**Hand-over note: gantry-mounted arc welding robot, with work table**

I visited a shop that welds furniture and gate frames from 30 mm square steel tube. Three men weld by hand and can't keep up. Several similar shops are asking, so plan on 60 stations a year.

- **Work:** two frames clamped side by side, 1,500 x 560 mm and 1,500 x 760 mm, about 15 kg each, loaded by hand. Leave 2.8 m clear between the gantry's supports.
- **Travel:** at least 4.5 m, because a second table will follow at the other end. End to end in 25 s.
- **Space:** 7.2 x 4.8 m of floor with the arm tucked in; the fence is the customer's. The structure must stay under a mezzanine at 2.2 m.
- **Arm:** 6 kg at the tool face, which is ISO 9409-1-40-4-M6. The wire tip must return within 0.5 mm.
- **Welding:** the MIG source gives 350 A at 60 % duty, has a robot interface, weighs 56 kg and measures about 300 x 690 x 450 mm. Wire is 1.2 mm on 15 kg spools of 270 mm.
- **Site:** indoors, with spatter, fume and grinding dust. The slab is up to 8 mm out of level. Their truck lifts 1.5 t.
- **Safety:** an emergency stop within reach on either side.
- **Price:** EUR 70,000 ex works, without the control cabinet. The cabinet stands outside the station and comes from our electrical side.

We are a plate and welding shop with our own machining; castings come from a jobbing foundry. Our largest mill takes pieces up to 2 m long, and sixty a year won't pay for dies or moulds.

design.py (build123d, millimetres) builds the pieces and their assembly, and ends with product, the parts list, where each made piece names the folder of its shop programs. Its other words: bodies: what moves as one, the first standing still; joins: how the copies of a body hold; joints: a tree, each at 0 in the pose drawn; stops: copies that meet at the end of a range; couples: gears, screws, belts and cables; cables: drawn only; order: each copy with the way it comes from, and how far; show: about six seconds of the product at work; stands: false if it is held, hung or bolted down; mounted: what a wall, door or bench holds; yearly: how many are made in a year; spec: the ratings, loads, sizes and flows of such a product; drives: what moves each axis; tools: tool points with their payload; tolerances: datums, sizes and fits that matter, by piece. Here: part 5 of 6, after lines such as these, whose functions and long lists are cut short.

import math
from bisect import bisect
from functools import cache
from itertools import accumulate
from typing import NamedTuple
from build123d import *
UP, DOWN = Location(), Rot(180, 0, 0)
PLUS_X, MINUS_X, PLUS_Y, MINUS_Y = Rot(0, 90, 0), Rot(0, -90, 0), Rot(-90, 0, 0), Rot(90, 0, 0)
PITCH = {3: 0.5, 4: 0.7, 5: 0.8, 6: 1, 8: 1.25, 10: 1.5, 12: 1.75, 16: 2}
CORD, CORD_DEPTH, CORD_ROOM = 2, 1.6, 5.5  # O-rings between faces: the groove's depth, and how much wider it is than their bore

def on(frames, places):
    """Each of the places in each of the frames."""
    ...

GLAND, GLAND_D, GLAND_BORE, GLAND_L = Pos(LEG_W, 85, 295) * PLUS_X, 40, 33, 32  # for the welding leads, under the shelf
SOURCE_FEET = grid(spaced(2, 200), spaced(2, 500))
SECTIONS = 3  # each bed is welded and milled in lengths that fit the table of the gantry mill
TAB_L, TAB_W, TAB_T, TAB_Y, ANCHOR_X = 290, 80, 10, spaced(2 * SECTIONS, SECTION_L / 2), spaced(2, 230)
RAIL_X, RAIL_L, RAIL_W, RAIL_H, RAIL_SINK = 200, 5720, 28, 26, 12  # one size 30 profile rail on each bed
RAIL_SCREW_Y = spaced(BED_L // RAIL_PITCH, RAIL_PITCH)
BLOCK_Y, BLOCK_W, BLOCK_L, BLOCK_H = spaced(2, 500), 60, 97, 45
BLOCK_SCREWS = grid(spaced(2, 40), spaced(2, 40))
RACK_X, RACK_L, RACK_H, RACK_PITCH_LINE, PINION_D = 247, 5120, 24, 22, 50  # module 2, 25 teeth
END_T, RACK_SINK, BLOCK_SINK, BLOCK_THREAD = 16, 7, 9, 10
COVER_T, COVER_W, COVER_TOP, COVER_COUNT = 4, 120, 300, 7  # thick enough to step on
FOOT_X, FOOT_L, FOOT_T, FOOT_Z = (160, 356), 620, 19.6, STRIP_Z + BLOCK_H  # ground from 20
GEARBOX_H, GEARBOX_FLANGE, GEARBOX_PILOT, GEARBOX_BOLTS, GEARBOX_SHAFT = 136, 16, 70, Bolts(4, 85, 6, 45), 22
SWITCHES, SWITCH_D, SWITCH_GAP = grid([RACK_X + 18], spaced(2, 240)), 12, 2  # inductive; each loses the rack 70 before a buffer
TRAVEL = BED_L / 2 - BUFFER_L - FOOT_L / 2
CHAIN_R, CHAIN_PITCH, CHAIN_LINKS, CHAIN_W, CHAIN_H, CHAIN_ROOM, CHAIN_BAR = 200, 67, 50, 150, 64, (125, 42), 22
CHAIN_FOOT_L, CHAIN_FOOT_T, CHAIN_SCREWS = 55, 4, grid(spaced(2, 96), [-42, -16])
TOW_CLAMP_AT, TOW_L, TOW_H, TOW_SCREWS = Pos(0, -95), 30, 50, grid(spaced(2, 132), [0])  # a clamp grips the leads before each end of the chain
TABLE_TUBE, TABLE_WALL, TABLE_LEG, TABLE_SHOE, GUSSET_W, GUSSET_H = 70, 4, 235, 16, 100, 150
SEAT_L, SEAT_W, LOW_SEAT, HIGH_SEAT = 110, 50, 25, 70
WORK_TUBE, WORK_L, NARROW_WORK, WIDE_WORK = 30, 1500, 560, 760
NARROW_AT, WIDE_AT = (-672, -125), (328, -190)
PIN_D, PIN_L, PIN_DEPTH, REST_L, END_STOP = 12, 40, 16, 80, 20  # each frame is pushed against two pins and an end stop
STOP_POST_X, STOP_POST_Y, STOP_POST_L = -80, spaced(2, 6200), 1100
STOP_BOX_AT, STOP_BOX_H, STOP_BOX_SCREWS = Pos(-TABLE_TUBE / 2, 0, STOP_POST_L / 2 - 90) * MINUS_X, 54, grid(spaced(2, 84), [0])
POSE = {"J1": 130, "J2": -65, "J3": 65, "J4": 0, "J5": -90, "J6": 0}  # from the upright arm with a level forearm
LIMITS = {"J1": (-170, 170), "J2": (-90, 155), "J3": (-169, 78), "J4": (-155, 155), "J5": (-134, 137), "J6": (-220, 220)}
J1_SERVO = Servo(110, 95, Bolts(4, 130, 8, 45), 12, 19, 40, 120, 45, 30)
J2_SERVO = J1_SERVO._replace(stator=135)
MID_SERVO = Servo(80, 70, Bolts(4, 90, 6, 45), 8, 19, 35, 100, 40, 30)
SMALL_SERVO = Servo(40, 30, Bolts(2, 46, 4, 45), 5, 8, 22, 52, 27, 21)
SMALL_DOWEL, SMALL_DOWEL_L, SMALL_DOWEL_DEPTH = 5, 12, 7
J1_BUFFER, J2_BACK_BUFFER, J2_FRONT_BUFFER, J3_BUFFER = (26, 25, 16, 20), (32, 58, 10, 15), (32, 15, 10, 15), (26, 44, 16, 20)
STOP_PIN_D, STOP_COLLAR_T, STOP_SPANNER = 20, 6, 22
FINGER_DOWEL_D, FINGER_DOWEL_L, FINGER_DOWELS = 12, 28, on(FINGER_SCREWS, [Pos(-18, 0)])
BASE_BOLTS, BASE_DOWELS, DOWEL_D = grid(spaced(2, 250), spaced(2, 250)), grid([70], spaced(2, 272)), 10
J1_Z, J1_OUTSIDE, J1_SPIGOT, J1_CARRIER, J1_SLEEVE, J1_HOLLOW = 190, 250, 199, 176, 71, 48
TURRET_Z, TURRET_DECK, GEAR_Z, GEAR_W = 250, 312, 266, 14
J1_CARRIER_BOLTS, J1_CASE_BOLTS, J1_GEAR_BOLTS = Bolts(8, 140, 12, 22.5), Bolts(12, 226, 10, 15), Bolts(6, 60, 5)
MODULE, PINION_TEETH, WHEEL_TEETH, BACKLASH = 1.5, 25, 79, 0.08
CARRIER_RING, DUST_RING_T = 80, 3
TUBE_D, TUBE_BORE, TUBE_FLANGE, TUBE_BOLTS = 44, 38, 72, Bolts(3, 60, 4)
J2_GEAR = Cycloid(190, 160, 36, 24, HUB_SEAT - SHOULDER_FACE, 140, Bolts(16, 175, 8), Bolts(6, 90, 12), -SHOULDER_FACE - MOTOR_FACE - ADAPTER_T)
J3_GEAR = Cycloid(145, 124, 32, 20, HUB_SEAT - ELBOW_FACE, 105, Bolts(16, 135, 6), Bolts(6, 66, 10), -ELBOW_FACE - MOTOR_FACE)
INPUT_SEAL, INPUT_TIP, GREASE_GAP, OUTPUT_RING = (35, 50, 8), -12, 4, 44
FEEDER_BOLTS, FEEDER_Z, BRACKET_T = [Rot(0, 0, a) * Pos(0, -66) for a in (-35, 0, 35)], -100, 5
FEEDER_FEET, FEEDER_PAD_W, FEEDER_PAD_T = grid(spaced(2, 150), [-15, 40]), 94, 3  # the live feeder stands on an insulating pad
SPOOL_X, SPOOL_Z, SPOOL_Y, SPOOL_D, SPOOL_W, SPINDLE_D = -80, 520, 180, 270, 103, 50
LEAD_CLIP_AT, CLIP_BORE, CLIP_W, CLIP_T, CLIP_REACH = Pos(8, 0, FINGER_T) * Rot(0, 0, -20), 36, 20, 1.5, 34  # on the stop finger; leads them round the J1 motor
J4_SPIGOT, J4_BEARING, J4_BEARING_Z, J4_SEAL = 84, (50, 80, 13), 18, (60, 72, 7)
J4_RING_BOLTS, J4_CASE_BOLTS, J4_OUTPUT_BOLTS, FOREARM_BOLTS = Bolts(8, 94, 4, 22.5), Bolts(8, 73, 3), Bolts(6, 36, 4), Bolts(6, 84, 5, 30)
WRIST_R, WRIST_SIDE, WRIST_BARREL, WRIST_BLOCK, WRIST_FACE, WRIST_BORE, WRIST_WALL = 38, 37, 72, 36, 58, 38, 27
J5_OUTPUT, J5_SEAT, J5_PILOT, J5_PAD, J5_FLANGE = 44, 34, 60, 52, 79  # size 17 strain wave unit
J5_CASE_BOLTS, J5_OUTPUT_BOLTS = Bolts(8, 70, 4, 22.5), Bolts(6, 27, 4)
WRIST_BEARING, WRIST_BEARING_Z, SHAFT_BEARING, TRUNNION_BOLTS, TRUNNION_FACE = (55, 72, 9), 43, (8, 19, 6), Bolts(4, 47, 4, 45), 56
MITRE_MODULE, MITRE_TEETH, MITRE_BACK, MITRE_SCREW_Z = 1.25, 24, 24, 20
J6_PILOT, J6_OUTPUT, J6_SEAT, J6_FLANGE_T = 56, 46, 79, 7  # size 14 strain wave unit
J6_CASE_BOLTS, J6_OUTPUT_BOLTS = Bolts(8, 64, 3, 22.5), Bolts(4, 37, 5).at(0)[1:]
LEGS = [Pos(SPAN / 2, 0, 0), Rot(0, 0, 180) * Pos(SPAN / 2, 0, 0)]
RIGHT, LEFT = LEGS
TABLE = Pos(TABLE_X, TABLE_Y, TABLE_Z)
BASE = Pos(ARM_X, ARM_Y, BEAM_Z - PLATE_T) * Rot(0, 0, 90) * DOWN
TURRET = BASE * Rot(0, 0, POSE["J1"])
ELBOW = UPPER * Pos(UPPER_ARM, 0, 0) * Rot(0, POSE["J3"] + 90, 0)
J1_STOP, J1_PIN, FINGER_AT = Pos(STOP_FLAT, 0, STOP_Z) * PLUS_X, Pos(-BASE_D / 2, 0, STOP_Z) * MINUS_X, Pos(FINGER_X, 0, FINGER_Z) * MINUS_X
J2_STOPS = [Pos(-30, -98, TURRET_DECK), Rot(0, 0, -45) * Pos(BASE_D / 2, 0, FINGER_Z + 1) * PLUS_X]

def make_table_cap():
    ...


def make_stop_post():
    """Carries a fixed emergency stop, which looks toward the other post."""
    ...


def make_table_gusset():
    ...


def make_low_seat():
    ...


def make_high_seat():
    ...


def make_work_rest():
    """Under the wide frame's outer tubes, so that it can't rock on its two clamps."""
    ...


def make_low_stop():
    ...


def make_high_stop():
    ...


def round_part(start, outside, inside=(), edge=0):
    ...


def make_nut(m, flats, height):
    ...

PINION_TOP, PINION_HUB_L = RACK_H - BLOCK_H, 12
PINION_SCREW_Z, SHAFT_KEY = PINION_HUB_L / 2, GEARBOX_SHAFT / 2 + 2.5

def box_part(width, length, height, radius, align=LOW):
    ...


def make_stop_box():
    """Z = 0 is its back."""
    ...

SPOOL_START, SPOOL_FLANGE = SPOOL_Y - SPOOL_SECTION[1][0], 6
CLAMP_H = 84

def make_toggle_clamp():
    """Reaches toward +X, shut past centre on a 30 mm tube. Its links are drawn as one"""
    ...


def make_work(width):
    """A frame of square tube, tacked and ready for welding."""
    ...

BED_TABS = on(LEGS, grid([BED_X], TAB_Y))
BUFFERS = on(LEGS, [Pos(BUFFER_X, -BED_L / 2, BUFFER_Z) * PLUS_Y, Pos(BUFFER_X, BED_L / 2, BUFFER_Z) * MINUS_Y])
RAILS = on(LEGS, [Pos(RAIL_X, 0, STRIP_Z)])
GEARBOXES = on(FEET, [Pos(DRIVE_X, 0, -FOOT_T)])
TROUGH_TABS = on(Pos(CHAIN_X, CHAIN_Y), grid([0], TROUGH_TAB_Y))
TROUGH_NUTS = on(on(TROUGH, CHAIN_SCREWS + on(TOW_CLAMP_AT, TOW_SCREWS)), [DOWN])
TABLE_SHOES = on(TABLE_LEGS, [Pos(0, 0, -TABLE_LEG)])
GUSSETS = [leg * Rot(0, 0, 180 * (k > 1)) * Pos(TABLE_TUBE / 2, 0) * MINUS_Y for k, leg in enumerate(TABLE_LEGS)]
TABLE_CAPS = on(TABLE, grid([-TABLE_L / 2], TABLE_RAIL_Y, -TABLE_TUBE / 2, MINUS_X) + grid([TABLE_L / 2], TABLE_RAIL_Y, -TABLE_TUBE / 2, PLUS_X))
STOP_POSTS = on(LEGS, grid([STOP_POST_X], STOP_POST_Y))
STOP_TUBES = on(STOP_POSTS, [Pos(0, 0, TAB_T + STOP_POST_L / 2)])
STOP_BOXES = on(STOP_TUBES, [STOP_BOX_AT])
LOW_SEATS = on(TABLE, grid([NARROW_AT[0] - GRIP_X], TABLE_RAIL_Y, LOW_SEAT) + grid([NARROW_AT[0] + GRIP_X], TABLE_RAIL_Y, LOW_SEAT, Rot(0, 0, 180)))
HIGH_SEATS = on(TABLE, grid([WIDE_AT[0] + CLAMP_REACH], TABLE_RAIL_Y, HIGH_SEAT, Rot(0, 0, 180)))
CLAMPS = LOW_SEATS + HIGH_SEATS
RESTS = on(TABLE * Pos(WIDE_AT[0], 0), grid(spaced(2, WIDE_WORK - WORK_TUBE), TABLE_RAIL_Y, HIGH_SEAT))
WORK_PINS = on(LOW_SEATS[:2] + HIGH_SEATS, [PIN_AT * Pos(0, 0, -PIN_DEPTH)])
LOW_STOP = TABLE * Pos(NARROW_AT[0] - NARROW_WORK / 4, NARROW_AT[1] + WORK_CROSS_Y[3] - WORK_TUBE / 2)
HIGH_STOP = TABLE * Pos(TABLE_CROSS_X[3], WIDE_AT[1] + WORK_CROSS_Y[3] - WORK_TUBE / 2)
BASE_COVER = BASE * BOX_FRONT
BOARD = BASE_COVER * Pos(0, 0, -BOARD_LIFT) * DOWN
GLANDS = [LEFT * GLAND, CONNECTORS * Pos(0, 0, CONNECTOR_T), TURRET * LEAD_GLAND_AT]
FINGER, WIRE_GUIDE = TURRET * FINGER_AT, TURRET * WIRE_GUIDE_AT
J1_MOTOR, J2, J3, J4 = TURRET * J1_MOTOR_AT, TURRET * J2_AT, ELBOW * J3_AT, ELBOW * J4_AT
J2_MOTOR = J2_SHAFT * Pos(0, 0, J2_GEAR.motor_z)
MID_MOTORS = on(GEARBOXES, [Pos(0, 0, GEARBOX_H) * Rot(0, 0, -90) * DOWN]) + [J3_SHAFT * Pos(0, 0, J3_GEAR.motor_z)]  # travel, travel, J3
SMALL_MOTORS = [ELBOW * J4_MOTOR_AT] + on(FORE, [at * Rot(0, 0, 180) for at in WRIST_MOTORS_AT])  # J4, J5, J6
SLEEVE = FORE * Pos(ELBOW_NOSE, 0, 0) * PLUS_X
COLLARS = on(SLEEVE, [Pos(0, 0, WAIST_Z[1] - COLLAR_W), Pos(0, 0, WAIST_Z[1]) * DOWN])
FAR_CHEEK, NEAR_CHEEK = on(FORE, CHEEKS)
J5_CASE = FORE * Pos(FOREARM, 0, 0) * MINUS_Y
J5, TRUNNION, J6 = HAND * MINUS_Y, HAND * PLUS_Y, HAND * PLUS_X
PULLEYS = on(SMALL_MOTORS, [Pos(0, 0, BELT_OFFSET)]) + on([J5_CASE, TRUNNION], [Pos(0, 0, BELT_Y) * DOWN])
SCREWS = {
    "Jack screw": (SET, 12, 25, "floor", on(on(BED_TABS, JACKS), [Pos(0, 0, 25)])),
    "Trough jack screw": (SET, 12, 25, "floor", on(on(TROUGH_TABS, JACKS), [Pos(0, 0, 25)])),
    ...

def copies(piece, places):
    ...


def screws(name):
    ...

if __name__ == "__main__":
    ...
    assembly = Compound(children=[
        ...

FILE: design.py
        *copies(make_nut(16, 24, 14.8), on(TABLE_SHOES, [Pos(0, 0, -TABLE_SHOE - 14.8)])),  # Foot nut
        *copies(make_table_gusset(), GUSSETS),  # Table gusset
        *copies(make_table_cap(), TABLE_CAPS + on(STOP_TUBES, [Pos(0, 0, STOP_POST_L / 2)])),  # Table cap
        *copies(make_stop_post(), STOP_TUBES),  # Stop post
        *copies(make_stop_box(), STOP_BOXES),  # Stop box
        *copies(round_part(0, [(30, 10), (20, 16), (40, 28)], edge=2), on(STOP_BOXES, [Pos(0, 0, STOP_BOX_H)])),  # Stop box head
        *copies(make_low_seat(), LOW_SEATS),  # Low seat
        *copies(make_high_seat(), HIGH_SEATS),  # High seat
        *copies(make_work_rest(), RESTS),  # Work rest
        *copies(round_part(0, [(PIN_D, PIN_L)], edge=1), WORK_PINS),  # Work pin
        LOW_STOP * make_low_stop(),  # Low stop-1
        HIGH_STOP * make_high_stop(),  # High stop-1
        *copies(make_toggle_clamp(), CLAMPS),  # Toggle clamp
        *copies(box_part(14, 16, 48, 4), on(CLAMPS, [Pos(-1, 0, CLAMP_H)])),  # Clamp grip
        TABLE * Pos(*NARROW_AT, LOW_SEAT + WORK_TUBE / 2) * make_work(NARROW_WORK),  # Narrow frame-1
        TABLE * Pos(*WIDE_AT, HIGH_SEAT + WORK_TUBE / 2) * make_work(WIDE_WORK),  # Wide frame-1
        *screws("Jack screw"),  # Jack screw
        *screws("Trough jack screw"),  # Trough jack screw
        *screws("Post jack screw"),  # Post jack screw
        *screws("Stop box screw"),  # Stop box screw
        *screws("Splice screw"),  # Splice screw
        *screws("Rail screw"),  # Rail screw
        *screws("Rack screw"),  # Rack screw
        *screws("Rail cover screw"),  # Rail cover screw
        *screws("Clamp screw"),  # Clamp screw
        *screws("Work terminal screw"),  # Work terminal screw
        *screws("Earth screw"),  # Earth screw
        *screws("Block screw"),  # Block screw
        *screws("Guard screw"),  # Guard screw
        *screws("Gearbox screw"),  # Gearbox screw
        *screws("Drive plate screw"),  # Drive plate screw
        *screws("Mesh screw"),  # Mesh screw
        *screws("Travel motor screw"),  # Travel motor screw
        *screws("Sole screw"),  # Sole screw
        *screws("Hatch screw"),  # Hatch screw
        *screws("Wall screw"),  # Wall screw
        *screws("Socket screw"),  # Socket screw
        *screws("Beam cover screw"),  # Beam cover screw
        *screws("Tow arm screw, thread lock"),  # Tow arm screw, thread lock
        *screws("End bracket screw, thread lock"),  # End bracket screw, thread lock
        *screws("Tow clamp screw"),  # Tow clamp screw
        *screws("Source screw"),  # Source screw
        *screws("Light screw"),  # Light screw
        *screws("Junction screw"),  # Junction screw
        *screws("Base screw"),  # Base screw
        *screws("Base cover screw"),  # Base cover screw
        *screws("Board screw"),  # Board screw
        *screws("Connector plate screw"),  # Connector plate screw
        *screws("Arm socket screw"),  # Arm socket screw
        *screws("J1 vent plug"),  # J1 vent plug
        *screws("Tube screw"),  # Tube screw
        *screws("J1 carrier screw"),  # J1 carrier screw
        *screws("J1 case screw"),  # J1 case screw
        *screws("Centre gear screw"),  # Centre gear screw

        *screws("J1 motor screw"),  # J1 motor screw
        *screws("J1 pinion screw"),  # J1 pinion screw
        *screws("J1 grease plug"),  # J1 grease plug
        *screws("J2 grease plug"),  # J2 grease plug
        *screws("J2 case screw"),  # J2 case screw
        *screws("Adapter screw"),  # Adapter screw
        *screws("J2 motor screw"),  # J2 motor screw
        *screws("J2 draw screw"),  # J2 draw screw
        *screws("Spool bracket screw"),  # Spool bracket screw
        *screws("Spindle screw"),  # Spindle screw
        *screws("Finger screw"),  # Finger screw
        *screws("Lead clip screw, thread lock"),  # Lead clip screw, thread lock
        *screws("Lead bracket screw"),  # Lead bracket screw
        *screws("Wire guide screw"),  # Wire guide screw
        *screws("J2 output screw"),  # J2 output screw
        *screws("J3 output screw"),  # J3 output screw
        *screws("Hub grease plug"),  # Hub grease plug
        *screws("Cap screw"),  # Cap screw
        *screws("J3 case screw"),  # J3 case screw
        *screws("J3 motor screw"),  # J3 motor screw
        *screws("J3 draw screw"),  # J3 draw screw
        *screws("J3 grease plug"),  # J3 grease plug
        *screws("Fixture plug"),  # Fixture plug
        *screws("J4 case screw"),  # J4 case screw
        *screws("J4 ring screw"),  # J4 ring screw
        *screws("J4 motor screw"),  # J4 motor screw
        *screws("J4 bracket screw"),  # J4 bracket screw
        *screws("Service cover screw"),  # Service cover screw
        *screws("Feeder bracket screw"),  # Feeder bracket screw
        *screws("Feeder screw"),  # Feeder screw
        *screws("J4 output screw"),  # J4 output screw
        *screws("Forearm screw"),  # Forearm screw
        *screws("Collar screw"),  # Collar screw
        *screws("J5 case screw"),  # J5 case screw
        *screws("Wrist motor screw"),  # Wrist motor screw
        *screws("Motor plate screw"),  # Motor plate screw
        *screws("Wrist cover screw"),  # Wrist cover screw
        *screws("J5 output screw"),  # J5 output screw
        *screws("Trunnion screw"),  # Trunnion screw
        *screws("J6 case screw"),  # J6 case screw
        *screws("Flange screw"),  # Flange screw
        *screws("Holder screw"),  # Holder screw
        *screws("Stalk screw"),  # Stalk screw
        *screws("Torch clamp screw"),  # Torch clamp screw
        *screws("Pinion set screw"),  # Pinion set screw
        *screws("Pulley set screw"),  # Pulley set screw
        *screws("J4 pulley set screw"),  # J4 pulley set screw
        *screws("Mitre set screw"),  # Mitre set screw
    ])


# ================================================================ product
RED, BLACK, GREY, DARK = "#d42a3c paint", "black paint", "#6f716c paint", "#3c3835 paint"
S235, DC01, IRON, A356, ALUMINIUM, GEAR_STEEL = "mild steel S235", "steel DC01", "cast iron", "aluminium A356", "aluminium 6061-T6", "case-hardening steel 16MnCr5"
MADE = [
    (S235, RED, ["Beam channel", "Beam lid", "Beam diaphragm", "Leg inner wall", "Leg outer wall", "Leg front wall", "Leg rear wall", "Left front wall", "Left rear wall",
                 "Thigh diaphragm", "Shin diaphragm", "Leg sole", "Foot post", "Hatch", "Plug hatch", "Beam cover"]),
    (S235, GREY, ["Arm plate"]),
    (S235, DARK, ["Floor tab", "Bed tube", "Bed splice", "Rail strip", "Bed end plate", "Table rail", "Table crossbar", "Table leg", "Table shoe", "Table gusset", "Table cap", "Low seat", "High seat",
                  "Work rest", "Low stop", "High stop", "Terminal boss", "Stop post"]),
    (S235, BLACK, ["Source shelf", "Spool bracket", "Feeder bracket", "Wire guide", "Lead bracket", "Stop finger"]),
    (S235, "zinc steel", ["Foot plate", "Drive plate", "Connector plate", "Motor plate"]),
    (S235, "#7d746a paint", ["Rail cover"]),
    (DC01, BLACK, ["Base cover"]),
    ("aluminium 5052-H32", "white paint", ["Rating plate"]),
    ("stainless steel 304", "stainless steel", ["J1 dust ring"]),
    (IRON, BLACK, ["Base"]),
    (IRON, RED, ["Turret"]),
    (A356, RED, ["Upper arm", "Elbow housing", "Forearm"]),
    (ALUMINIUM, RED, ["Wrist body"]),
    (ALUMINIUM, BLACK, ["J2 adapter", "Torch holder"]),
    (ALUMINIUM, "aluminium", ["J4 bracket", "J4 housing", "J4 clamp ring", "J4 sleeve", "Small pulley", "Large pulley", "Bearing spacer", "Cable tube", "J4 cable guide", "Torch clamp"]),
    (GEAR_STEEL, "steel", ["Centre gear", "J1 pinion"]),
    ("steel C45", "blackened steel", ["Trunnion", "Tool flange"]),
    ("steel C45", "steel", ["Cross shaft"]),
    ("PA12", RED, ["Shoulder cap", "Elbow cap", "Service cover", "Wrist cover"]),
    ("PA12", "black plastic", ["Cable collar", "Pinion guard"]),
    ("rubber NBR", "black rubber", ["Wrist gasket", "Service gasket"]),
    ("acetal (POM)", "black plastic", ["Insulator", "Feeder pad"]),
    ("FR4", "green", ["Battery board"]),
    ("alloy steel 42CrMo4", "blackened steel", ["J1 stop pin", "J3 stop pin"]),
    (S235, DARK, ["Chain trough", "Tow arm"]),
]


def xyz(vector):
    return [round(v, 5) for v in vector]


def point(frame, *at):
    return xyz((frame * Pos(*at)).position)


def way(frame, x=0, y=0, z=1):
    return xyz((frame * Pos(x, y, z)).position - frame.position)


def threads(m, depth, places, male=False, pitch=None):
    return [{"male": male, "d": m, "pitch": pitch or PITCH[m], "from": point(p, 0, 0, 0), "to": point(p, 0, 0, -depth)} for p in places]


def bought(name, finish, grams, material="steel", *thread_lists):
    return {"bought": name, "finish": finish, "grams": grams, "material": material, **({"threads": sum(thread_lists, [])} if thread_lists else {})}


def servo_pieces(prefix, servo, name, grams):
    end = [threads(6, 19, [Pos(0, 0, servo.shaft_length)])] if servo.shaft > 10 else []
    return {f"{prefix} stator": bought(name, BLACK, round(0.56 * grams)), f"{prefix} rotor": bought(name, "steel", round(0.22 * grams), "steel", *end),
            f"{prefix} brake": bought(name, BLACK, round(0.18 * grams)), f"{prefix} encoder": bought(name, "black plastic", round(0.04 * grams), "PA6-GF30")}


def cycloid_pieces(prefix, gear, name, grams):
    return {f"{prefix} case": bought(name, "blackened steel", round(0.36 * grams)), f"{prefix} input": bought(name, "steel", round(0.06 * grams)),
            f"{prefix} output": bought(name, "steel", round(0.58 * grams), "steel", threads(gear.output_bolts.m, 22, gear.output_bolts.at(gear.height))),
            f"{prefix} O-ring": {"bought": f"ORING {gear.spigot - 5}x3"}}


def bearing_pieces(prefix, name, grams):
    return {f"{prefix} {ring}": bought(name, "steel", round(share * grams), "bearing steel 100Cr6") for ring, share in (("inner", 0.3), ("outer", 0.7))}


J1_UNIT, GEARBOX, RACK_SET = "hollow cycloidal reducer RV-100C, 36.75:1", "precision planetary gearbox size 90, 30:1, with taper roller output bearings and a keyed shaft 22 x 36", "rack and pinion set, module 2, 25 teeth"
J4_UNIT, J5_UNIT, J6_UNIT = "hollow strain wave reducer size 17, 50:1", "strain wave reducer size 17, 80:1, with input shaft", "strain wave reducer size 14, 50:1, with input shaft"
GUIDE, SOURCE_UNIT, TORCH_UNIT = "profile rail guide HGH30CA", "MIG welding source 350 A, 3 x 380 V, with robot interface", "air-cooled robot MIG torch 350 A with collision switch"
CLAMP_UNIT, LIGHT_UNIT, SPOOL_UNIT, SPINDLE_UNIT = "upright toggle clamp 2.3 kN", "LED work light 24 V 20 W", "spool D270 of 1.2 mm welding wire", "braked spool spindle 50 mm"
CHAIN_UNIT = f"energy chain {CHAIN_ROOM[0]} x {CHAIN_ROOM[1]} inside, R{CHAIN_R}, {CHAIN_LINKS} links of {CHAIN_PITCH}, self-supporting over 3 m with 3 kg/m, with separators and end brackets"
J1_MOTOR_UNIT = "AC servo motor 110 mm, 220 V 1.5 kW, 5 N m, 5000 rpm at most, with 24 V brake, absolute encoder and double-lip FKM shaft seal"
BOUGHT = {
    **servo_pieces("J1", J1_SERVO, J1_MOTOR_UNIT, 7200), "Motor seal": bought(J1_MOTOR_UNIT, "black rubber", 8, "rubber"),
    **servo_pieces("J2", J2_SERVO, "AC servo motor 110 mm, 220 V 1.8 kW, 6 N m, 5000 rpm at most, with 24 V brake and absolute encoder", 8000),
    **servo_pieces("Mid", MID_SERVO, "AC servo motor 80 mm, 220 V 750 W, 2.4 N m, 5000 rpm at most, with 24 V brake and absolute encoder", 3600),
    **servo_pieces("Small", SMALL_SERVO, "AC servo motor 40 mm, 220 V 100 W, 0.32 N m, 6000 rpm at most, with 24 V brake, absolute encoder and sockets", 680),
    **cycloid_pieces("J2", J2_GEAR, "cycloidal reducer RV-40E, 121:1", 9800),
    **cycloid_pieces("J3", J3_GEAR, "cycloidal reducer RV-20E, 105:1", 5000),
    **bearing_pieces("Gear bearing", "ball bearing 6816, 80 x 100 x 10", 150),
    **bearing_pieces("J4 bearing", "crossed roller bearing RB5013, 50 x 80 x 13", 270),
    **bearing_pieces("Wrist bearing", "ball bearing 6811-2RS, 55 x 72 x 9", 80),
    "Shaft bearing inner": {"bought": "BEARING 698"}, "Shaft bearing outer": {"bought": "BEARING 698"},
    "J1 case": bought(J1_UNIT, "blackened steel", 8000),
    "J1 carrier": bought(J1_UNIT, "steel", 10300, "steel", threads(12, 24, J1_CARRIER_BOLTS.at(J1_Z, DOWN))),
    "J1 input": bought(J1_UNIT, "steel", 1200, "steel", threads(5, 14, J1_GEAR_BOLTS.at(GEAR_Z + 3))),
    "J1 O-ring": {"bought": f"ORING {J1_SPIGOT - 5}x3"},
    **{f"{name} O-ring": {"bought": f"ORING {d}x{CORD}"} for name, d in (("Tube", TUBE_D), ("Carrier", CARRIER_RING), ("Motor", J1_SERVO.pilot), ("Output", OUTPUT_RING))},
    "Seal washer": bought("bonded seal washer M6", "zinc steel", 0.5),
    "J2 washer": {"bought": "ISO7089 M12"}, "J3 washer": {"bought": "ISO7089 M10"}, "Foot nut": {"bought": "ISO4032 M16"},
    "Drive washer": bought("heavy washer DIN 7349 for M10, 10.5 x 25 x 4", "zinc steel", 13), "Sole washer": bought("heavy washer DIN 7349 for M16, 17 x 40 x 6", "zinc steel", 48),
    "Insulating bush": bought("insulating flange bush M6", "black plastic", 0.3, "PPS-GF40"),
    "Cable lug": bought("crimp cable lug 70 mm2, M10", "copper", 35, "copper"), "Earth lug": bought("crimp ring lug 10 mm2, M10", "copper", 8, "copper"),
    "Lock washer": bought("serrated lock washer DIN 6798 A, M10", "zinc steel", 1),
    "Arm grommet": bought("split cable grommet 45 x 22", "black rubber", 14, "rubber NBR"),
    "Leg plug": bought("blanking plug 40", "black rubber", 6, "rubber NBR"),
    "Pinion washer": bought("shaft end washer 28 x 3 for M6", "zinc steel", 14),
    "J4 case": bought(J4_UNIT, "steel", 380), "J4 wave generator": bought(J4_UNIT, "steel", 220),
    "J4 output": bought(J4_UNIT, "steel", 400, "steel", threads(4, 13, J4_OUTPUT_BOLTS.at(J4_BEARING_Z))),
    "J5 case": bought(J5_UNIT, "steel", 380), "J5 wave generator": bought(J5_UNIT, "steel", 90),
    "J5 output": bought(J5_UNIT, "steel", 210, "steel", threads(4, 11, J5_OUTPUT_BOLTS.at(J5_SEAT, DOWN))),
    "J6 case": bought(J6_UNIT, "blackened steel", 300), "J6 wave generator": bought(J6_UNIT, "steel", 70),
    "J6 output": bought(J6_UNIT, "steel", 200, "steel", threads(5, 11, on(Pos(0, 0, J6_SEAT), J6_OUTPUT_BOLTS))),
    "Mitre gear": bought("hardened mitre gear, module 1.25, 24 teeth", "steel", 35, "steel", threads(3, 6, [Pos(10, 0, MITRE_SCREW_Z) * PLUS_X])),
    "J4 belt": bought("toothed belt HTD 183-3M-9", "black rubber", 5, "rubber"),
    "J5 belt": bought("toothed belt HTD 324-3M-9", "black rubber", 8, "rubber"),
    "J6 belt": bought("toothed belt HTD 414-3M-9", "black rubber", 10, "rubber"),
    "Tube seal": bought("double-lip shaft seal 44 x 58 x 7", "black rubber", 12, "rubber NBR"),
    "Input seal": bought("double-lip shaft seal 35 x 50 x 8", "black rubber", 12, "rubber NBR"),
    "J4 seal": bought("shaft seal 60 x 72 x 7", "black rubber", 15, "rubber NBR"),
    "Harness grommet": bought("split cable grommet 24 x 14", "black rubber", 5, "rubber NBR"),
    "Fork plug": bought("blanking plug 50", "black rubber", 10, "rubber NBR"),
    "Mastering plug": bought("ribbed blanking plug 5", "black rubber", 0.3, "rubber NBR"),  # keeps spatter and fume out of the belt's room
    "Base dowel": {"bought": f"ISO2338 {DOWEL_D}x24"}, "Tool dowel": bought("insulating zirconia dowel pin 6 x 16", "white", 2.7, "ceramic"),
    "Finger dowel": {"bought": f"ISO2338 {FINGER_DOWEL_D}x{FINGER_DOWEL_L}"},
    "Standoff": {"bought": "STANDOFF M3x8"}, "Collar nut": {"bought": "ISO4032 M6"},
    "Small dowel": {"bought": f"ISO2338 {SMALL_DOWEL}x{SMALL_DOWEL_L}"}, "Work pin": {"bought": f"ISO2338 {PIN_D}x{PIN_L}"},
    "Guide rail": bought(GUIDE, "steel", 25500),
    "Guide block": bought(GUIDE, "steel", 880, "steel", threads(8, BLOCK_THREAD, on(Pos(0, 0, BLOCK_H), BLOCK_SCREWS))),
    "Rack": bought(RACK_SET, "blackened steel", 21000),
    "Travel pinion": bought(RACK_SET, "blackened steel", 390, "steel", threads(6, 10, [Pos(21, 0, PINION_SCREW_Z) * PLUS_X])),
    "Gearbox case": bought(GEARBOX, "steel", 2900, "steel", threads(6, 14, MID_SERVO.bolts.at(GEARBOX_H))),
    "Gearbox output": bought(GEARBOX, "steel", 900), "Gearbox input": bought(GEARBOX, "steel", 250),
    "Buffer": bought("polyurethane buffer 50 x 60 with M8 stud", "black rubber", 130, "TPU", threads(8, TAB_T, [UP], True)),
    **{name: bought(f"polyurethane buffer {d} x {length} on a steel M{m} stud", "black rubber", grams, "TPU", threads(m, stud, [UP], True)) for name, (d, length, m, stud), grams in
       (("J2 back buffer", J2_BACK_BUFFER, 85), ("J2 front buffer", J2_FRONT_BUFFER, 45))},
    **{name: bought(f"polyurethane buffer sleeve {STOP_PIN_D} x {d} x {length - STOP_COLLAR_T}, 95 Shore A", "black rubber", grams, "TPU") for name, (d, length, *_), grams in
       (("J1 buffer", J1_BUFFER, 5), ("J3 buffer", J3_BUFFER, 10))},
    "Conduit inlet": bought("wire conduit quick coupling M12 with ceramic inlet", "black plastic", 8, "PA6-GF30", threads(12, BRACKET_T + 3, [UP], True)),
    "Tow clamp": bought("strain relief clamp for six cables", "black plastic", 240, "PA6"),
    **{f"Energy chain {run} run": bought(CHAIN_UNIT, "black plastic", 4000, "PA6-GF30") for run in ("fixed", "moving")},
    "Trough nut": {"bought": "CLINCH M6"},
    "Lead clip": bought(f"plastic-coated steel P-clip {CLIP_BORE} x {CLIP_W} for M8", "black plastic", 20),
    "Limit switch": bought("inductive switch M12, 4 mm range, 24 V, with lock nut", "chrome", 40, "brass", threads(SWITCH_D, FOOT_T - PINION_TOP - SWITCH_GAP, [UP], True, 1)),
    "Levelling foot": bought("anchored levelling foot 70 mm, M16", "zinc steel", 450, "steel", threads(16, 67, [Pos(0, 0, 40)], True)),
    "Power socket": bought("heavy-duty socket 24B, 64 poles and earth, 250 V 10 A", "grey paint", 230, "aluminium A380"),
    "Motor socket": bought("heavy-duty socket 16B, 40 pins and earth, 250 V 10 A", "grey paint", 180, "aluminium A380"),
    "Encoder socket": bought("screened heavy-duty socket 10B, 42 poles", "grey paint", 150, "aluminium A380"),
    "Signal socket": bought("heavy-duty socket 16B, 72 signal poles", "grey paint", 180, "aluminium A380"),
    "Motor plug": bought("latching heavy-duty plug 16B, 40 poles and earth, side entry", "grey paint", 320, "aluminium A380"),
    "Power plug": bought("latching heavy-duty plug 24B, 64 poles and earth, side entry", "grey paint", 400, "aluminium A380"),
    "Signal plug": bought("latching heavy-duty plug 16B, 72 signal poles, side entry", "grey paint", 320, "aluminium A380"),
    "Encoder plug": bought("latching screened heavy-duty plug 10B, 42 poles, side entry", "grey paint", 260, "aluminium A380"),
    "Gland": bought("split cable gland M40 with a three-way insert", "black plastic", 50, "PA6", threads(GLAND_D, 16, [UP], True, 1.5)),
    "Gland nut": bought("lock nut M40 x 1.5", "black plastic", 7, "PA6", threads(GLAND_D, 6, [Pos(0, 0, 6)], False, 1.5)),
    "Stop button": bought("emergency stop button 22 mm, two channels, 24 V", "red plastic", 70, "PA6", threads(22, 20, [UP], True, 1)),
    "Stop button nut": bought("ring nut M22 x 1", "black plastic", 4, "PA6", threads(22, 6, [Pos(0, 0, 6)], False, 1)),
    **{name: bought("boxed emergency stop button, two channels, 24 V", finish, grams, "PA6") for name, finish, grams in
       (("Stop box", "#f2c200 plastic", 150), ("Stop box head", "red plastic", 50))},
    "Cable bush": bought("snap bush 12 mm", "black plastic", 0.6, "PA6"),
    "Junction box": bought("brake release box 24 V", DARK, 300, "aluminium A380"),
    "Work light": bought(LIGHT_UNIT, GREY, 700, "aluminium A380"), "Light glass": bought(LIGHT_UNIT, "white plastic", 100, "PC"),
    "Source case": bought(SOURCE_UNIT, "#232323 paint", 54000, "steel", threads(8, 17, on(SOURCE_FEET, [DOWN]))),
    "Source corner": bought(SOURCE_UNIT, "#a8242f plastic", 250, "ABS"), "Source toe": bought(SOURCE_UNIT, "#a8242f plastic", 150, "ABS"),
    "Source panel": bought(SOURCE_UNIT, "#cfc6bf plastic", 400, "ABS"),
    "Wire feeder": bought("four-roll wire feeder 24 V 80 W with gas valve", BLACK, 6000, "aluminium A380", threads(6, 13, [Pos(p.position.X, -p.position.Y) * DOWN for p in FEEDER_FEET])),
    "Spool spindle": bought(SPINDLE_UNIT, "black plastic", 600, "PA6-GF30", threads(36, 14, [Pos(0, 0, SPOOL_START + SPOOL_W + 14)], True, 3)),
    "Spool nut": bought("spool nut M36 x 3", "black plastic", 50, "PA6-GF30", threads(36, 12, [Pos(0, 0, SPOOL_W + 12)], False, 3)),
    "Spool": bought(SPOOL_UNIT, "black plastic", 700, "PS"), "Welding wire": bought(SPOOL_UNIT, "copper", 15000),
    "Torch shank": bought(TORCH_UNIT, "#5a5550 plastic", 300, "brass"), "Torch body": bought(TORCH_UNIT, "aluminium", 350, "aluminium 6061-T6"),
    "Torch neck": bought(TORCH_UNIT, "blackened steel", 150, "copper"),
    "Toggle clamp": bought(CLAMP_UNIT, "zinc steel", 330), "Clamp grip": bought(CLAMP_UNIT, "#a8242f plastic", 20, "PVC"),
    "Narrow frame": {**bought(f"workpiece, frame of {WORK_TUBE} mm square tube, {WORK_L} x {NARROW_WORK}", "#45464a paint", 13500), "prop": True},
    "Wide frame": {**bought(f"workpiece, frame of {WORK_TUBE} mm square tube, {WORK_L} x {WIDE_WORK}", "#45464a paint", 15400), "prop": True},
    **{name: {"bought": f"{standard} M{m}x{length}", "finish": "blackened steel"} for name, (standard, m, length, *_) in SCREWS.items()},
}


def each(name, count, first=1):
    return [f"{name}-{k}" for k in range(first, first + count)]


def one(*names, k=1):
    return [f"{name}-{k}" for name in names]


def motor(prefix, k=1):
    """The parts of a motor that stand still."""
    return one(f"{prefix} stator", f"{prefix} brake", f"{prefix} encoder", k=k)


def whole_motor(prefix, k=1):
    return motor(prefix, k) + one(f"{prefix} rotor", k=k)


SOURCE_PARTS = one("Source case", "Source panel") + each("Source corner", 4) + each("Source toe", 4)
POST_TABS = each("Floor tab", len(STOP_POSTS), len(BED_TABS + TROUGH_TABS) + 1)
LEG_PARTS = ["Leg inner wall", "Leg outer wall", "Shin diaphragm", "Leg sole"]
END_WALLS = {1: one("Leg front wall", "Leg rear wall"), 2: one("Left rear wall", "Left front wall")}  # of each leg, on its -Y and +Y
BODIES = {
    "floor": [],
    "portal": [c for k in (1, 2) for c in one(*LEG_PARTS, "Foot plate", "Drive plate", "Gearbox case", "Pinion guard", "Stop button", "Stop button nut", "Base dowel", "Encoder socket", "Gland", "Gland nut", k=k) + END_WALLS[k] + motor("Mid", k)]
    + each("Guide block", 4) + each("Limit switch", 4) + each("Foot post", 4) + each("Sole washer", 8) + each("Drive washer", 8)
    + each("Thigh diaphragm", 4) + each("Hatch", 3) + each("Beam diaphragm", 6) + each("Standoff", 4) + each("Cable bush", 3) + SOURCE_PARTS
    + one("Tow arm", "Energy chain moving run", "Power plug", "Signal plug") + ["Encoder plug-2"] + each("End bracket screw, thread lock", len(CHAIN_SCREWS)) + each("Tow clamp screw", len(TOW_SCREWS))
    + one("Plug hatch", "Power socket", "Signal socket", "Tow clamp", "Beam cover", "Rating plate", "Work light", "Light glass", "Source shelf", "Beam channel", "Beam lid", "Arm plate", "Junction box", "Base", "Base cover",
          "Battery board", "Cable tube", "J1 carrier", "J1 dust ring", "Tube O-ring", "Carrier O-ring", "Leg plug", "Terminal boss", "Earth lug", "Lock washer", "Connector plate", "Motor socket", "Motor plug", "Encoder plug", "J1 stop pin", "J1 buffer"),
    "right pinion": one("Gearbox output", "Travel pinion", "Pinion set screw"),
    "left pinion": one("Gearbox output", "Travel pinion", "Pinion set screw", k=2),
    "right rotor": one("Mid rotor", "Gearbox input"),
    "left rotor": one("Mid rotor", "Gearbox input", k=2),
    "turret": motor("J1") + motor("J2") + one("Turret", "J1 case", "J1 O-ring", "Motor O-ring", "Gear bearing outer", "Tube seal", "J2 case", "J2 O-ring", "Input seal", "J2 adapter",
                                               "Spool bracket", "Spool spindle", "Spool", "Welding wire", "Spool nut", "Wire guide", "Conduit inlet", "Motor seal", "Stop finger", "J2 back buffer", "J2 front buffer",
                                               "Lead bracket", "Lead clip") + one("Gland", "Gland nut", k=3) + each("Finger dowel", 2),
    "J1 input": one("J1 input", "Centre gear", "Gear bearing inner"),
    "J1 rotor": one("J1 rotor", "J1 pinion", "Pinion washer"),
    "J2 rotor": one("J2 rotor", "J2 input", "Seal washer"),
    "upper arm": one("Upper arm", "J2 output", "J3 output", "Shoulder cap", "Elbow cap") + each("Output O-ring", 2) + each("Arm grommet", 2) + each("J2 washer", 6) + each("J3 washer", 6),
    "elbow": motor("Mid", 3) + motor("Small") + ["Input seal-2"] + one("Elbow housing", "J3 case", "J3 O-ring", "Harness grommet", "Service gasket", "Service cover", "J4 bracket", "J4 belt", "J4 case", "J4 housing",
                                                                       "J4 bearing outer", "J4 clamp ring", "J4 seal", "J3 stop pin", "J3 buffer", "Feeder bracket", "Feeder pad", "Wire feeder") + each("Insulating bush", 4, 5),
    "J3 rotor": ["Mid rotor-3", "J3 input-1", "Seal washer-2"],
    "J4 input": one("J4 wave generator", "Large pulley"),
    "J4 rotor": one("Small rotor", "Small pulley", "Pulley set screw"),
    "forearm": motor("Small", 2) + motor("Small", 3) + each("Motor plate", 2) + each("Wrist gasket", 2) + each("Wrist cover", 2) + each("Cable collar", 2) + each("Collar nut", 2)
    + one("Forearm", "J4 output", "J4 bearing inner", "J4 sleeve", "J4 cable guide", "Small dowel", "Fork plug", "Mastering plug", "J5 belt", "J6 belt", "J5 case", "Wrist bearing outer"),
    "J5 input": ["J5 wave generator-1", "Small pulley-4", "Pulley set screw-4"],
    "J5 rotor": one("Small rotor", "Small pulley", "Pulley set screw", k=2),
    "J6 rotor": one("Small rotor", "Small pulley", "Pulley set screw", k=3),
    "wrist": each("Shaft bearing outer", 2) + one("Wrist body", "J5 output", "Trunnion", "Wrist bearing inner", "Bearing spacer", "J6 case"),
    "cross shaft": each("Shaft bearing inner", 2) + one("Cross shaft", "Mitre gear", "Mitre set screw") + ["Small pulley-5", "Pulley set screw-5"],
    "J6 input": ["J6 wave generator-1", "Mitre gear-2", "Mitre set screw-2"],
    "tool": one("J6 output", "Tool flange", "Tool dowel", "Insulator", "Torch holder", "Torch clamp", "Torch shank", "Torch body", "Torch neck") + each("Insulating bush", 4) + each("Small dowel", 3, 2),
}
for screw, (*_, carrier, screw_places) in SCREWS.items():
    if carrier:
        BODIES[carrier] += each(screw, len(screw_places))


def joined(how, first, *others):
    return [[first, other, how] for other in others]


# All welds are MAG fillet and corner welds. Glue is tape under the rating plate, polyurethane adhesive in the stop pins' sleeves, and retaining compound at the dust ring, the small bearings and the tool dowel.
JOINS = (
    joined("weld", "Beam channel-1", "Beam lid-1", "Arm plate-1", *each("Beam diaphragm", 6), *each("Leg inner wall", 2))
    + [j for k in (1, 2) for j in
       joined("weld", f"Leg outer wall-{k}", *END_WALLS[k], *one("Leg inner wall", "Shin diaphragm", "Leg sole", k=k), *each("Thigh diaphragm", 2, 2 * k - 1))
       + joined("weld", f"Leg inner wall-{k}", *END_WALLS[k], f"Leg sole-{k}")
       + joined("weld", f"Leg sole-{k}", *each("Foot post", 2, 2 * k - 1))
       + joined("press", f"Low seat-{k}", f"Work pin-{k}") + joined("press", f"High seat-{k}", f"Work pin-{k + 2}")
       + joined("weld", f"Bed end plate-{2 * k - 1}", *one("Bed tube", "Rail strip", k=SECTIONS * (k - 1) + 1)) + joined("weld", f"Bed end plate-{2 * k}", *one("Bed tube", "Rail strip", k=SECTIONS * k))
       + joined("weld", f"Table rail-{k}", *each("Table crossbar", 5), f"High seat-{k}", *[c for n in (k, k + 2) for c in one("Table leg", "Table gusset", "Table cap", "Low seat", "Work rest", k=n)])
       + joined("press", f"Base dowel-{k}", "Base-1") + joined("press", f"Shaft bearing outer-{k}", "Trunnion-1") + joined("glue", f"Shaft bearing inner-{k}", "Cross shaft-1")]
    + [j for k in range(1, 2 * SECTIONS + 1) for j in joined("weld", f"Bed tube-{k}", f"Rail strip-{k}", *each("Floor tab", 2, 2 * k - 1))]
    + [j for k in range(1, 5) for j in joined("weld", f"Table leg-{k}", f"Table shoe-{k}", f"Table gusset-{k}")]
    + [[f"Cable bush-{k}", wall, "press"] for k, wall in enumerate(one("Leg front wall", "Left rear wall", "Beam channel"), 1)]
    + joined("weld", "Leg outer wall-2", "Source shelf-1", "Terminal boss-1") + joined("weld", "Table leg-1", "Terminal boss-2")
    + joined("press", "Leg outer wall-1", "Leg plug-1") + joined("press", "Upper arm-1", *each("Arm grommet", 2))
    + joined("weld", "Table rail-2", "Low stop-1") + joined("weld", "Table crossbar-4", "High stop-1")
    + [j for k, tab in enumerate(POST_TABS, 1) for j in joined("weld", f"Stop post-{k}", tab, f"Table cap-{k + 4}")]
    + joined("press", "J4 sleeve-1", "Small dowel-1") + joined("press", "Torch clamp-1", *each("Small dowel", 2, 2)) + joined("press", "Torch shank-1", "Small dowel-4")
    + joined("snap", "Motor socket-1", "Motor plug-1") + joined("snap", "Encoder socket-2", "Encoder plug-1")
    + joined("snap", "Power socket-1", "Power plug-1") + joined("snap", "Encoder socket-1", "Encoder plug-2") + joined("snap", "Signal socket-1", "Signal plug-1")
    + joined("weld", "Chain trough-1", *each("Floor tab", len(TROUGH_TABS), len(BED_TABS) + 1)) + joined("press", "Chain trough-1", *each("Trough nut", len(TROUGH_NUTS)))
    + joined("glue", "Left front wall-1", "Rating plate-1") + joined("glue", "J1 stop pin-1", "J1 buffer-1") + joined("glue", "J3 stop pin-1", "J3 buffer-1")
    + joined("press", "Base cover-1", *each("Standoff", 4)) + joined("glue", "Base-1", "J1 dust ring-1")
    + joined("press", "Turret-1", "Tube seal-1", "Input seal-1", *each("Finger dowel", 2)) + joined("press", "Centre gear-1", "Gear bearing inner-1")
    + joined("press", "Elbow housing-1", "Input seal-2", "Harness grommet-1") + joined("press", "J4 clamp ring-1", "J4 seal-1")
    + joined("press", "Forearm-1", "Fork plug-1", "Mastering plug-1") + joined("press", "Trunnion-1", "Wrist bearing inner-1")
    + joined("glue", "Tool flange-1", "Tool dowel-1") + joined("clamp", "Torch clamp-1", "Torch shank-1") + [[half, "J4 sleeve-1", "clamp"] for half in each("Cable collar", 2)]
)


# The ranges are the bare arm's, each axis alone. The controller's barred zones keep the arm off beam, legs, stop posts and itself,
# and narrow J4 to J6 to what the torch and its cable allow
def hinge(name, carrier, moves, frame):
    span = {"range": [limit - POSE[name] for limit in LIMITS[name]]} if name in LIMITS else {}
    return {"name": name, "type": "hinge", "on": carrier, "moves": moves, "at": point(frame, 0, 0, 0), "axis": way(frame), **span}


JOINTS = [
    {"name": "travel", "type": "slide", "on": "floor", "moves": "portal", "at": point(RAILS[0], 0, 0, RAIL_H), "axis": [0, 1, 0], "range": [-TRAVEL, TRAVEL]},
    hinge("J1", "portal", "turret", BASE * Pos(0, 0, 225)), hinge("J2", "turret", "upper arm", J2 * DOWN), hinge("J3", "upper arm", "elbow", J3 * DOWN),
    hinge("J4", "elbow", "forearm", J4 * Pos(0, 0, J4_BEARING_Z)), hinge("J5", "forearm", "wrist", TRUNNION), hinge("J6", "wrist", "tool", J6 * Pos(0, 0, 65)),
    *[hinge(name, carrier, name, frame) for name, carrier, frame in [
        ("right pinion", "portal", GEARBOXES[0]), ("left pinion", "portal", GEARBOXES[1]), ("right rotor", "portal", MID_MOTORS[0] * DOWN), ("left rotor", "portal", MID_MOTORS[1] * DOWN),
        ("J1 input", "turret", TURRET * Pos(0, 0, GEAR_Z)), ("J1 rotor", "turret", J1_MOTOR * DOWN), ("J2 rotor", "turret", J2_MOTOR * DOWN), ("J3 rotor", "elbow", MID_MOTORS[2] * DOWN),
        ("J4 input", "elbow", J4), ("J4 rotor", "elbow", SMALL_MOTORS[0]), ("J5 input", "forearm", J5_CASE * Pos(0, 0, J5_PAD) * DOWN), ("J5 rotor", "forearm", SMALL_MOTORS[1] * DOWN),
        ("cross shaft", "wrist", TRUNNION * Pos(0, 0, WRIST_BEARING_Z)), ("J6 input", "wrist", J6 * Pos(0, 0, WRIST_BLOCK)), ("J6 rotor", "forearm", SMALL_MOTORS[2])]],
]


def couple(follows, drive, first, second, **how):
    return {"follows": follows, "drive": drive, "between": [first, second], **how}


COUPLES = [
    *[c for k, side, sense in ((1, "right", 1), (2, "left", -1)) for c in (
        couple(f"{side} pinion", "travel", f"Travel pinion-{k}", f"Rack-{k}", ratio=sense * 360 / (math.pi * PINION_D), unit=True),
        couple(f"{side} rotor", f"{side} pinion", f"Gearbox input-{k}", f"Gearbox output-{k}", ratio=30, unit=True))],
    couple("J1 input", "J1", "J1 input-1", "J1 carrier-1", ratio=-36.75, unit=True),
    couple("J1 rotor", "J1 input", "J1 pinion-1", "Centre gear-1", ratio=-WHEEL_TEETH / PINION_TEETH),
    couple("J2 rotor", "J2", "J2 input-1", "J2 output-1", ratio=121, unit=True),
    couple("J3 rotor", "J3", "J3 input-1", "J3 output-1", ratio=-105, unit=True),
    couple("J4 input", "J4", "J4 wave generator-1", "J4 output-1", ratio=-50, unit=True),
    couple("J4 rotor", "J4 input", "Small pulley-1", "Large pulley-1", belt="J4 belt-1"),
    couple("J5 input", "J5", "J5 wave generator-1", "J5 output-1", ratio=-80, unit=True),
    couple("J5 rotor", "J5 input", "Small pulley-2", "Small pulley-4", belt="J5 belt-1"),
    couple("J6 input", "J6", "J6 wave generator-1", "J6 output-1", ratio=-50, unit=True),
    couple("cross shaft", "J6 input", "Mitre gear-1", "Mitre gear-2", ratio=-1),
    couple("J6 rotor", "cross shaft", "Small pulley-3", "Small pulley-5", belt="J6 belt-1"),
]


def drive(joint, prefix, k, rated, peak, speed, **more):
    return {"joint": joint, "by": one(f"{prefix} stator", f"{prefix} rotor", k=k), "rated": rated, "peak": peak, "speed": speed, "brake": True, **more}


# The lesser of the reducer's rating and motor x ratio x efficiency.
DRIVES = [drive("travel", "Mid", 1, 2700, 5400, 250), drive("J1", "J1", 1, 460, 1380, 240), drive("J2", "J2", 1, 412, 1029, 240), drive("J3", "Mid", 3, 167, 412, 260),
          drive("J4", "Small", 1, 17, 44, 400), drive("J5", "Small", 2, 17, 50, 400), drive("J6", "Small", 3, 9, 23, 700, **{"with": "J5"})]


def put(names, frame=UP, travel=100):
    """A step that comes down the frame's Z."""
    return {"put": [names] if isinstance(names, str) else names, "from": way(frame), "travel": travel}


def screw_in(name, half=None, only=None, further=10):
    """One step for each direction that these screws come from; half or only picks some of them."""
    *_, length, _, places = SCREWS[name]
    ways = {}
    for k, place in enumerate(places):
        if half in (None, 1 + 2 * k // len(places)) and only in (None, k + 1):
            ways.setdefault(tuple(round(v, 3) + 0 for v in way(place)), []).append(k)
    return [put([f"{name}-{k + 1}" for k in ks], places[ks[0]], length + further) for ks in ways.values()]


def group(name, steps, frame, travel):
    """Built aside, and then brought in."""
    return [{"group": name, "steps": [{"put": steps[0]["put"]}, *steps[1:]]}, put("@" + name, frame, travel)]


def reach_in(names, frame, *moves):
    """A step round corners: the moves lead from its place outward."""
    return {"put": names, "path": [way(frame, *move) for move in moves]}


def wound(name):
    """An endless belt is slipped over its pulleys while the motor is slack in its slots, and then tensioned"""
    return {"put": [name], "in_place": "wound"}


def bed_steps(k):
    side, first = LEGS[k - 1], SECTIONS * (k - 1) + 1
    blocks, half = each("Guide block", 2, 2 * k - 1), len(RAIL_SCREW_Y) // 2
    return [*[step for n in range(first, first + SECTIONS) for step in (put(each("Floor tab", 2, 2 * n - 1)), put(f"Bed tube-{n}", UP, 200), put(f"Rail strip-{n}"))],
            put(f"Bed end plate-{2 * k - 1}", side * MINUS_Y), put(f"Bed end plate-{2 * k}", side * PLUS_Y), *screw_in("Jack screw", k),
            put(each("Bed splice", 2, 2 * k - 1), side * PLUS_X), *screw_in("Splice screw", k),
            put([f"Guide rail-{k}", *blocks]),  # the blocks are run onto one half of the rail while the other is screwed down
            *[{**put(each("Rail screw", half, (2 * k - 2 + n) * half + 1), UP, 40), "aside": {block: way(side, 0, y, 0) for block in blocks}} for n, y in enumerate((FOOT_L, -FOOT_L))],
            put(f"Rack-{k}"), *screw_in("Rack screw", k), *[put(f"Buffer-{b}", BUFFERS[b - 1], 30) for b in (2 * k - 1, 2 * k)],
            *group(f"foot {k}", [put(f"Foot plate-{k}"), put(f"Drive plate-{k}", DOWN, 30), put(each("Drive washer", 4, 4 * k - 3), UP, 20), *screw_in("Drive plate screw", k),
                                 *group(f"gearbox {k}", [put(one("Gearbox case", "Gearbox output", "Gearbox input", k=k)), put(f"Travel pinion-{k}", DOWN, 60), *screw_in("Pinion set screw", k)], UP, 120),
                                 *[reach_in([f"Gearbox screw-{n}"], side, (0, 0, 40), (60 if n % 4 < 2 else -60, 0, 0)) for n in range(4 * k - 3, 4 * k + 1)], *screw_in("Mesh screw", k),
                                 put(whole_motor("Mid", k), UP, 60), *screw_in("Travel motor screw", k), put(each("Limit switch", 2, 2 * k - 1), UP, 80)], UP, 200),
            *screw_in("Block screw", k), put(f"Pinion guard-{k}", DOWN, 60), *screw_in("Guard screw", k),
            put(each("Rail cover", COVER_COUNT, COVER_COUNT * (k - 1) + 1), side * MINUS_X, 200), *screw_in("Rail cover screw", k)]

def leg_steps(k):
    side = LEGS[k - 1]
    return [put(f"Leg outer wall-{k}"), put([*each("Thigh diaphragm", 2, 2 * k - 1), *one("Shin diaphragm", "Leg sole", k=k), *one("Terminal boss") * (side is LEFT)], side * MINUS_X, 400),
            put(f"Leg inner wall-{k}", side * MINUS_X, 200), put(END_WALLS[k][0], side * MINUS_Y, 200), put(END_WALLS[k][1], side * PLUS_Y, 200), put(each("Foot post", 2, 2 * k - 1), DOWN, 200)]


def pulley_steps(k):
    return [put(f"Small pulley-{k}", PULLEYS[k - 1] * (DOWN if k > 3 else UP), 30), *screw_in("Pulley set screw", only=k)]


PORTAL_STEPS = [put("Beam channel-1"), put(each("Beam diaphragm", 6), UP, 200), put("Beam lid-1"), put("Arm plate-1", DOWN),
                *group("right leg", leg_steps(1), PLUS_X, 100), *group("left leg", leg_steps(2), MINUS_X, 100), put("Source shelf-1", MINUS_X)]
FITTING_STEPS = [put("Gland-1", MINUS_X, 30), reach_in(["Gland nut-1"], LEFT, (-30, 0, 0), (0, 0, -250)), put("Leg plug-1", PLUS_X, 20),
                 *[reach_in([name], LEFT, (0, 0, 80), (120, 0, 0)) for name in one("Earth lug", "Lock washer", "Earth screw")]]
TURRET_STEPS = [
    put("Turret-1"), put("Tube seal-1", TURRET * DOWN, 80), put("Input seal-1", J2, 70),
    *group("J1 reducer", [put(one("J1 case", "J1 carrier", "J1 input")), put("J1 O-ring-1", TURRET, 40), put("Centre gear-1", TURRET, 30), *screw_in("Centre gear screw"),
                          put(one("Gear bearing inner", "Gear bearing outer"), TURRET, 30)], TURRET * DOWN, 60),
    *screw_in("J1 case screw"), put("Carrier O-ring-1", TURRET * DOWN, 20), *screw_in("J1 grease plug"), *screw_in("J2 grease plug")]
J4_STEPS = [put("J4 housing-1"), put(one("J4 case", "J4 output", "J4 wave generator"), J4 * DOWN, 40), *screw_in("J4 case screw"), put("Large pulley-1", J4 * DOWN, 30),
            *screw_in("J4 pulley set screw"), put(one("J4 bearing inner", "J4 bearing outer"), J4, 30), put("J4 clamp ring-1", J4, 20), put("J4 seal-1", J4, 20)]
J4_MOTOR_STEPS = [put("J4 bracket-1"), put(whole_motor("Small"), J4 * DOWN, 40), *screw_in("J4 motor screw"), *pulley_steps(1)]
ELBOW_STEPS = [
    put("Elbow housing-1"), *screw_in("Fixture plug"), *screw_in("J3 grease plug"), put("J3 stop pin-1", J3, 40), put("J3 buffer-1", J3, 50), put("Harness grommet-1", J3 * DOWN, 20), put("Input seal-2", J3, 60),
    *group("J3 reducer", [put(one("J3 case", "J3 output")), put("J3 O-ring-1", J3 * DOWN, 40)], J3, 60), *screw_in("J3 case screw"), put("Output O-ring-2", J3, 20),
    *group("J3 motor", [put(whole_motor("Mid", 3)), put("J3 input-1", J3, 40), put("Seal washer-2", J3, 10), *screw_in("J3 draw screw")], J3 * DOWN, 140), *screw_in("J3 motor screw"),
    group("J4 motor", J4_MOTOR_STEPS, J3, 0)[0], {"put": ["@J4 motor"], "path": [way(ELBOW, -12, 0, 0), way(ELBOW, 0, -110, 0)]}, *screw_in("J4 bracket screw"),
    *group("J4 module", J4_STEPS, J4, 80), *screw_in("J4 ring screw"), wound("J4 belt-1"), put("Service gasket-1", J3, 30), put("Service cover-1", J3, 30), *screw_in("Service cover screw")]
WRIST_STEPS = [
    put("Wrist body-1", J4, 150), put(one("J5 case", "J5 output", "J5 wave generator"), J5, 40), *screw_in("J5 case screw"), *screw_in("J5 output screw", further=100),
    *group("trunnion", [put("Trunnion-1"), put(one("Wrist bearing inner", "Wrist bearing outer"), TRUNNION * DOWN, 40), put(one("Shaft bearing inner", "Shaft bearing outer", k=2), TRUNNION * DOWN, 50), put("Bearing spacer-1", TRUNNION * DOWN, 50),
                        put(one("Shaft bearing inner", "Shaft bearing outer"), TRUNNION * DOWN, 20), put("Cross shaft-1", TRUNNION, 70), put("Mitre gear-1", TRUNNION * DOWN, 20),
                        *screw_in("Mitre set screw", 1)], TRUNNION, 60), *screw_in("Trunnion screw"),
    *group("J6 reducer", [put(one("J6 case", "J6 output", "J6 wave generator")), put("Mitre gear-2", J6 * DOWN, 20), *screw_in("Mitre set screw", 2)], J6, 60), *screw_in("J6 case screw"),
    put("Tool flange-1", J6, 20), *screw_in("Flange screw"), put("Tool dowel-1", J6, 20),
    *[step for k, cheek in ((1, FAR_CHEEK), (2, NEAR_CHEEK)) for step in (
        *group(f"J{k + 4} motor", [put(f"Motor plate-{k}"), put(whole_motor("Small", k + 1), cheek * DOWN, 40), *screw_in("Wrist motor screw", k), *pulley_steps(k + 1)], cheek, 120),
        *screw_in("Motor plate screw", k), *pulley_steps(k + 3), wound(f"J{k + 4} belt-1"), put(f"Wrist gasket-{k}", cheek, 40), put(f"Wrist cover-{k}", cheek, 40), *screw_in("Wrist cover screw", k))]]
ARM_STEPS = [
    put("Base-1"), put("J1 dust ring-1", BASE, 20), *screw_in("J1 vent plug"), *[put(name, BASE * J1_STOP, 30) for name in one("J1 stop pin", "J1 buffer")], *group("turret", TURRET_STEPS, BASE, 40), *screw_in("J1 carrier screw", further=200),
    put("Tube O-ring-1", BASE * DOWN, 200), put("Cable tube-1", BASE * DOWN, 330), *screw_in("Tube screw", further=200), put("Motor O-ring-1", TURRET, 20),
    put("Stop finger-1", FINGER, 20), *screw_in("Finger screw"), put(each("Finger dowel", 2), FINGER, 40), put("Lead clip-1", FINGER, 20), *screw_in("Lead clip screw, thread lock"),
    *[put(f"J2 {end} buffer-1", TURRET * place, 30) for end, place in zip(("back", "front"), J2_STOPS)],
    *group("lead bracket", [put("Lead bracket-1"), put("Gland-3", GLANDS[2], 30), put("Gland nut-3", GLANDS[2] * DOWN, 20)], TURRET, 20), *screw_in("Lead bracket screw"),
    *group("J1 motor", [put(whole_motor("J1") + one("Motor seal")), put("J1 pinion-1", J1_MOTOR, 50), put("Pinion washer-1", J1_MOTOR, 10), *screw_in("J1 pinion screw")], TURRET, 80), *screw_in("J1 motor screw"),
    *group("J2 reducer", [put(one("J2 case", "J2 output")), put("J2 O-ring-1", J2 * DOWN, 40)], J2, 60), *screw_in("J2 case screw"),
    put("J2 adapter-1", J2 * DOWN, 30), *screw_in("Adapter screw"),
    *group("J2 motor", [put(whole_motor("J2")), put("J2 input-1", J2, 50), put("Seal washer-1", J2, 10), *screw_in("J2 draw screw")], J2 * DOWN, 140), *screw_in("J2 motor screw"),
    put("Output O-ring-1", J2, 20), put("Upper arm-1", J2, 60), put(each("J2 washer", 6), J2, 40), *screw_in("J2 output screw"), put(each("Arm grommet", 2), J2 * DOWN, 15),
    *group("elbow", ELBOW_STEPS, J3 * DOWN, 60), put(each("J3 washer", 6), J3, 40), *screw_in("J3 output screw"), *screw_in("Hub grease plug", further=40),
    put(one("Shoulder cap", "Elbow cap"), J2, 20), *screw_in("Cap screw"),
    *group("sleeve", [put("J4 sleeve-1"), put("J4 cable guide-1", J4, 190), put("Small dowel-1", J4, 20)], J4, 110), *screw_in("J4 output screw", further=80), put("Forearm-1", J4, 20),
    *[reach_in([f"Forearm screw-{k}"], SLEEVE * place, (0, 0, -47), (60, 0, 0)) for k, place in enumerate(FOREARM_BOLTS.at(0), 1)],
    *[put(f"Cable collar-{k}", half * PLUS_Y, 60) for k, half in enumerate(COLLARS, 1)], put(each("Collar nut", 2), COLLARS[1] * PLUS_Y, 40), *screw_in("Collar screw"),
    put("Fork plug-1", J4, 170), put("Mastering plug-1", NEAR_CHEEK, 20), *WRIST_STEPS,
    *group("connectors", [put("Connector plate-1"), put("Gland-2", UP, 30), put("Gland nut-2", DOWN, 20),
                          put(["Motor socket-1", "Encoder socket-2"], UP, 40), *screw_in("Arm socket screw")], UP, 50), *screw_in("Connector plate screw"),
    *group("board", [put("Base cover-1"), put(each("Standoff", 4), BASE_COVER, 15), put("Battery board-1", BOARD, 15), *screw_in("Board screw")], BASE_COVER, 50), *screw_in("Base cover screw"),
    put(each("Base dowel", 2), BASE * DOWN, 30)]
TABLE_STEPS = [
    put("Table rail-1"), put(each("Table crossbar", 5), PLUS_Y), put("Table rail-2", PLUS_Y), put(each("Table leg", 4), DOWN), put(each("Table gusset", 4), DOWN, 200), put(each("Table shoe", 4), DOWN),
    put(each("Table cap", 2), MINUS_X), put(each("Table cap", 2, 3), PLUS_X), put(each("Low seat", 4) + each("High seat", 2) + each("Work rest", 4) + one("Low stop", "High stop")), put(each("Work pin", 4), UP, 30), put("Terminal boss-2", MINUS_Y),
    *[step for k in range(1, 5) for step in group(f"levelling foot {k}", [put(f"Levelling foot-{k}"), put(f"Foot nut-{k}")], DOWN, 100)]]
CHAIN_STEPS = [
    *group("trough", [put("Chain trough-1"), put(each("Floor tab", len(TROUGH_TABS), len(BED_TABS) + 1), DOWN), put(each("Trough nut", len(TROUGH_NUTS)), DOWN, 20)], MINUS_X, 400), *screw_in("Trough jack screw"),
    put("Tow arm-1", PLUS_Y), *screw_in("Tow arm screw, thread lock"),
    reach_in(one("Energy chain fixed run", "Energy chain moving run"), UP, (0, 0, 80), (-400, 0, 0)), *screw_in("End bracket screw, thread lock"),
    reach_in(each("Tow clamp", 2), UP, (0, 0, 80), (-400, 0, 0)), *screw_in("Tow clamp screw"), put(["Power plug-1", "Encoder plug-2", "Signal plug-1"], MINUS_X, 60)]
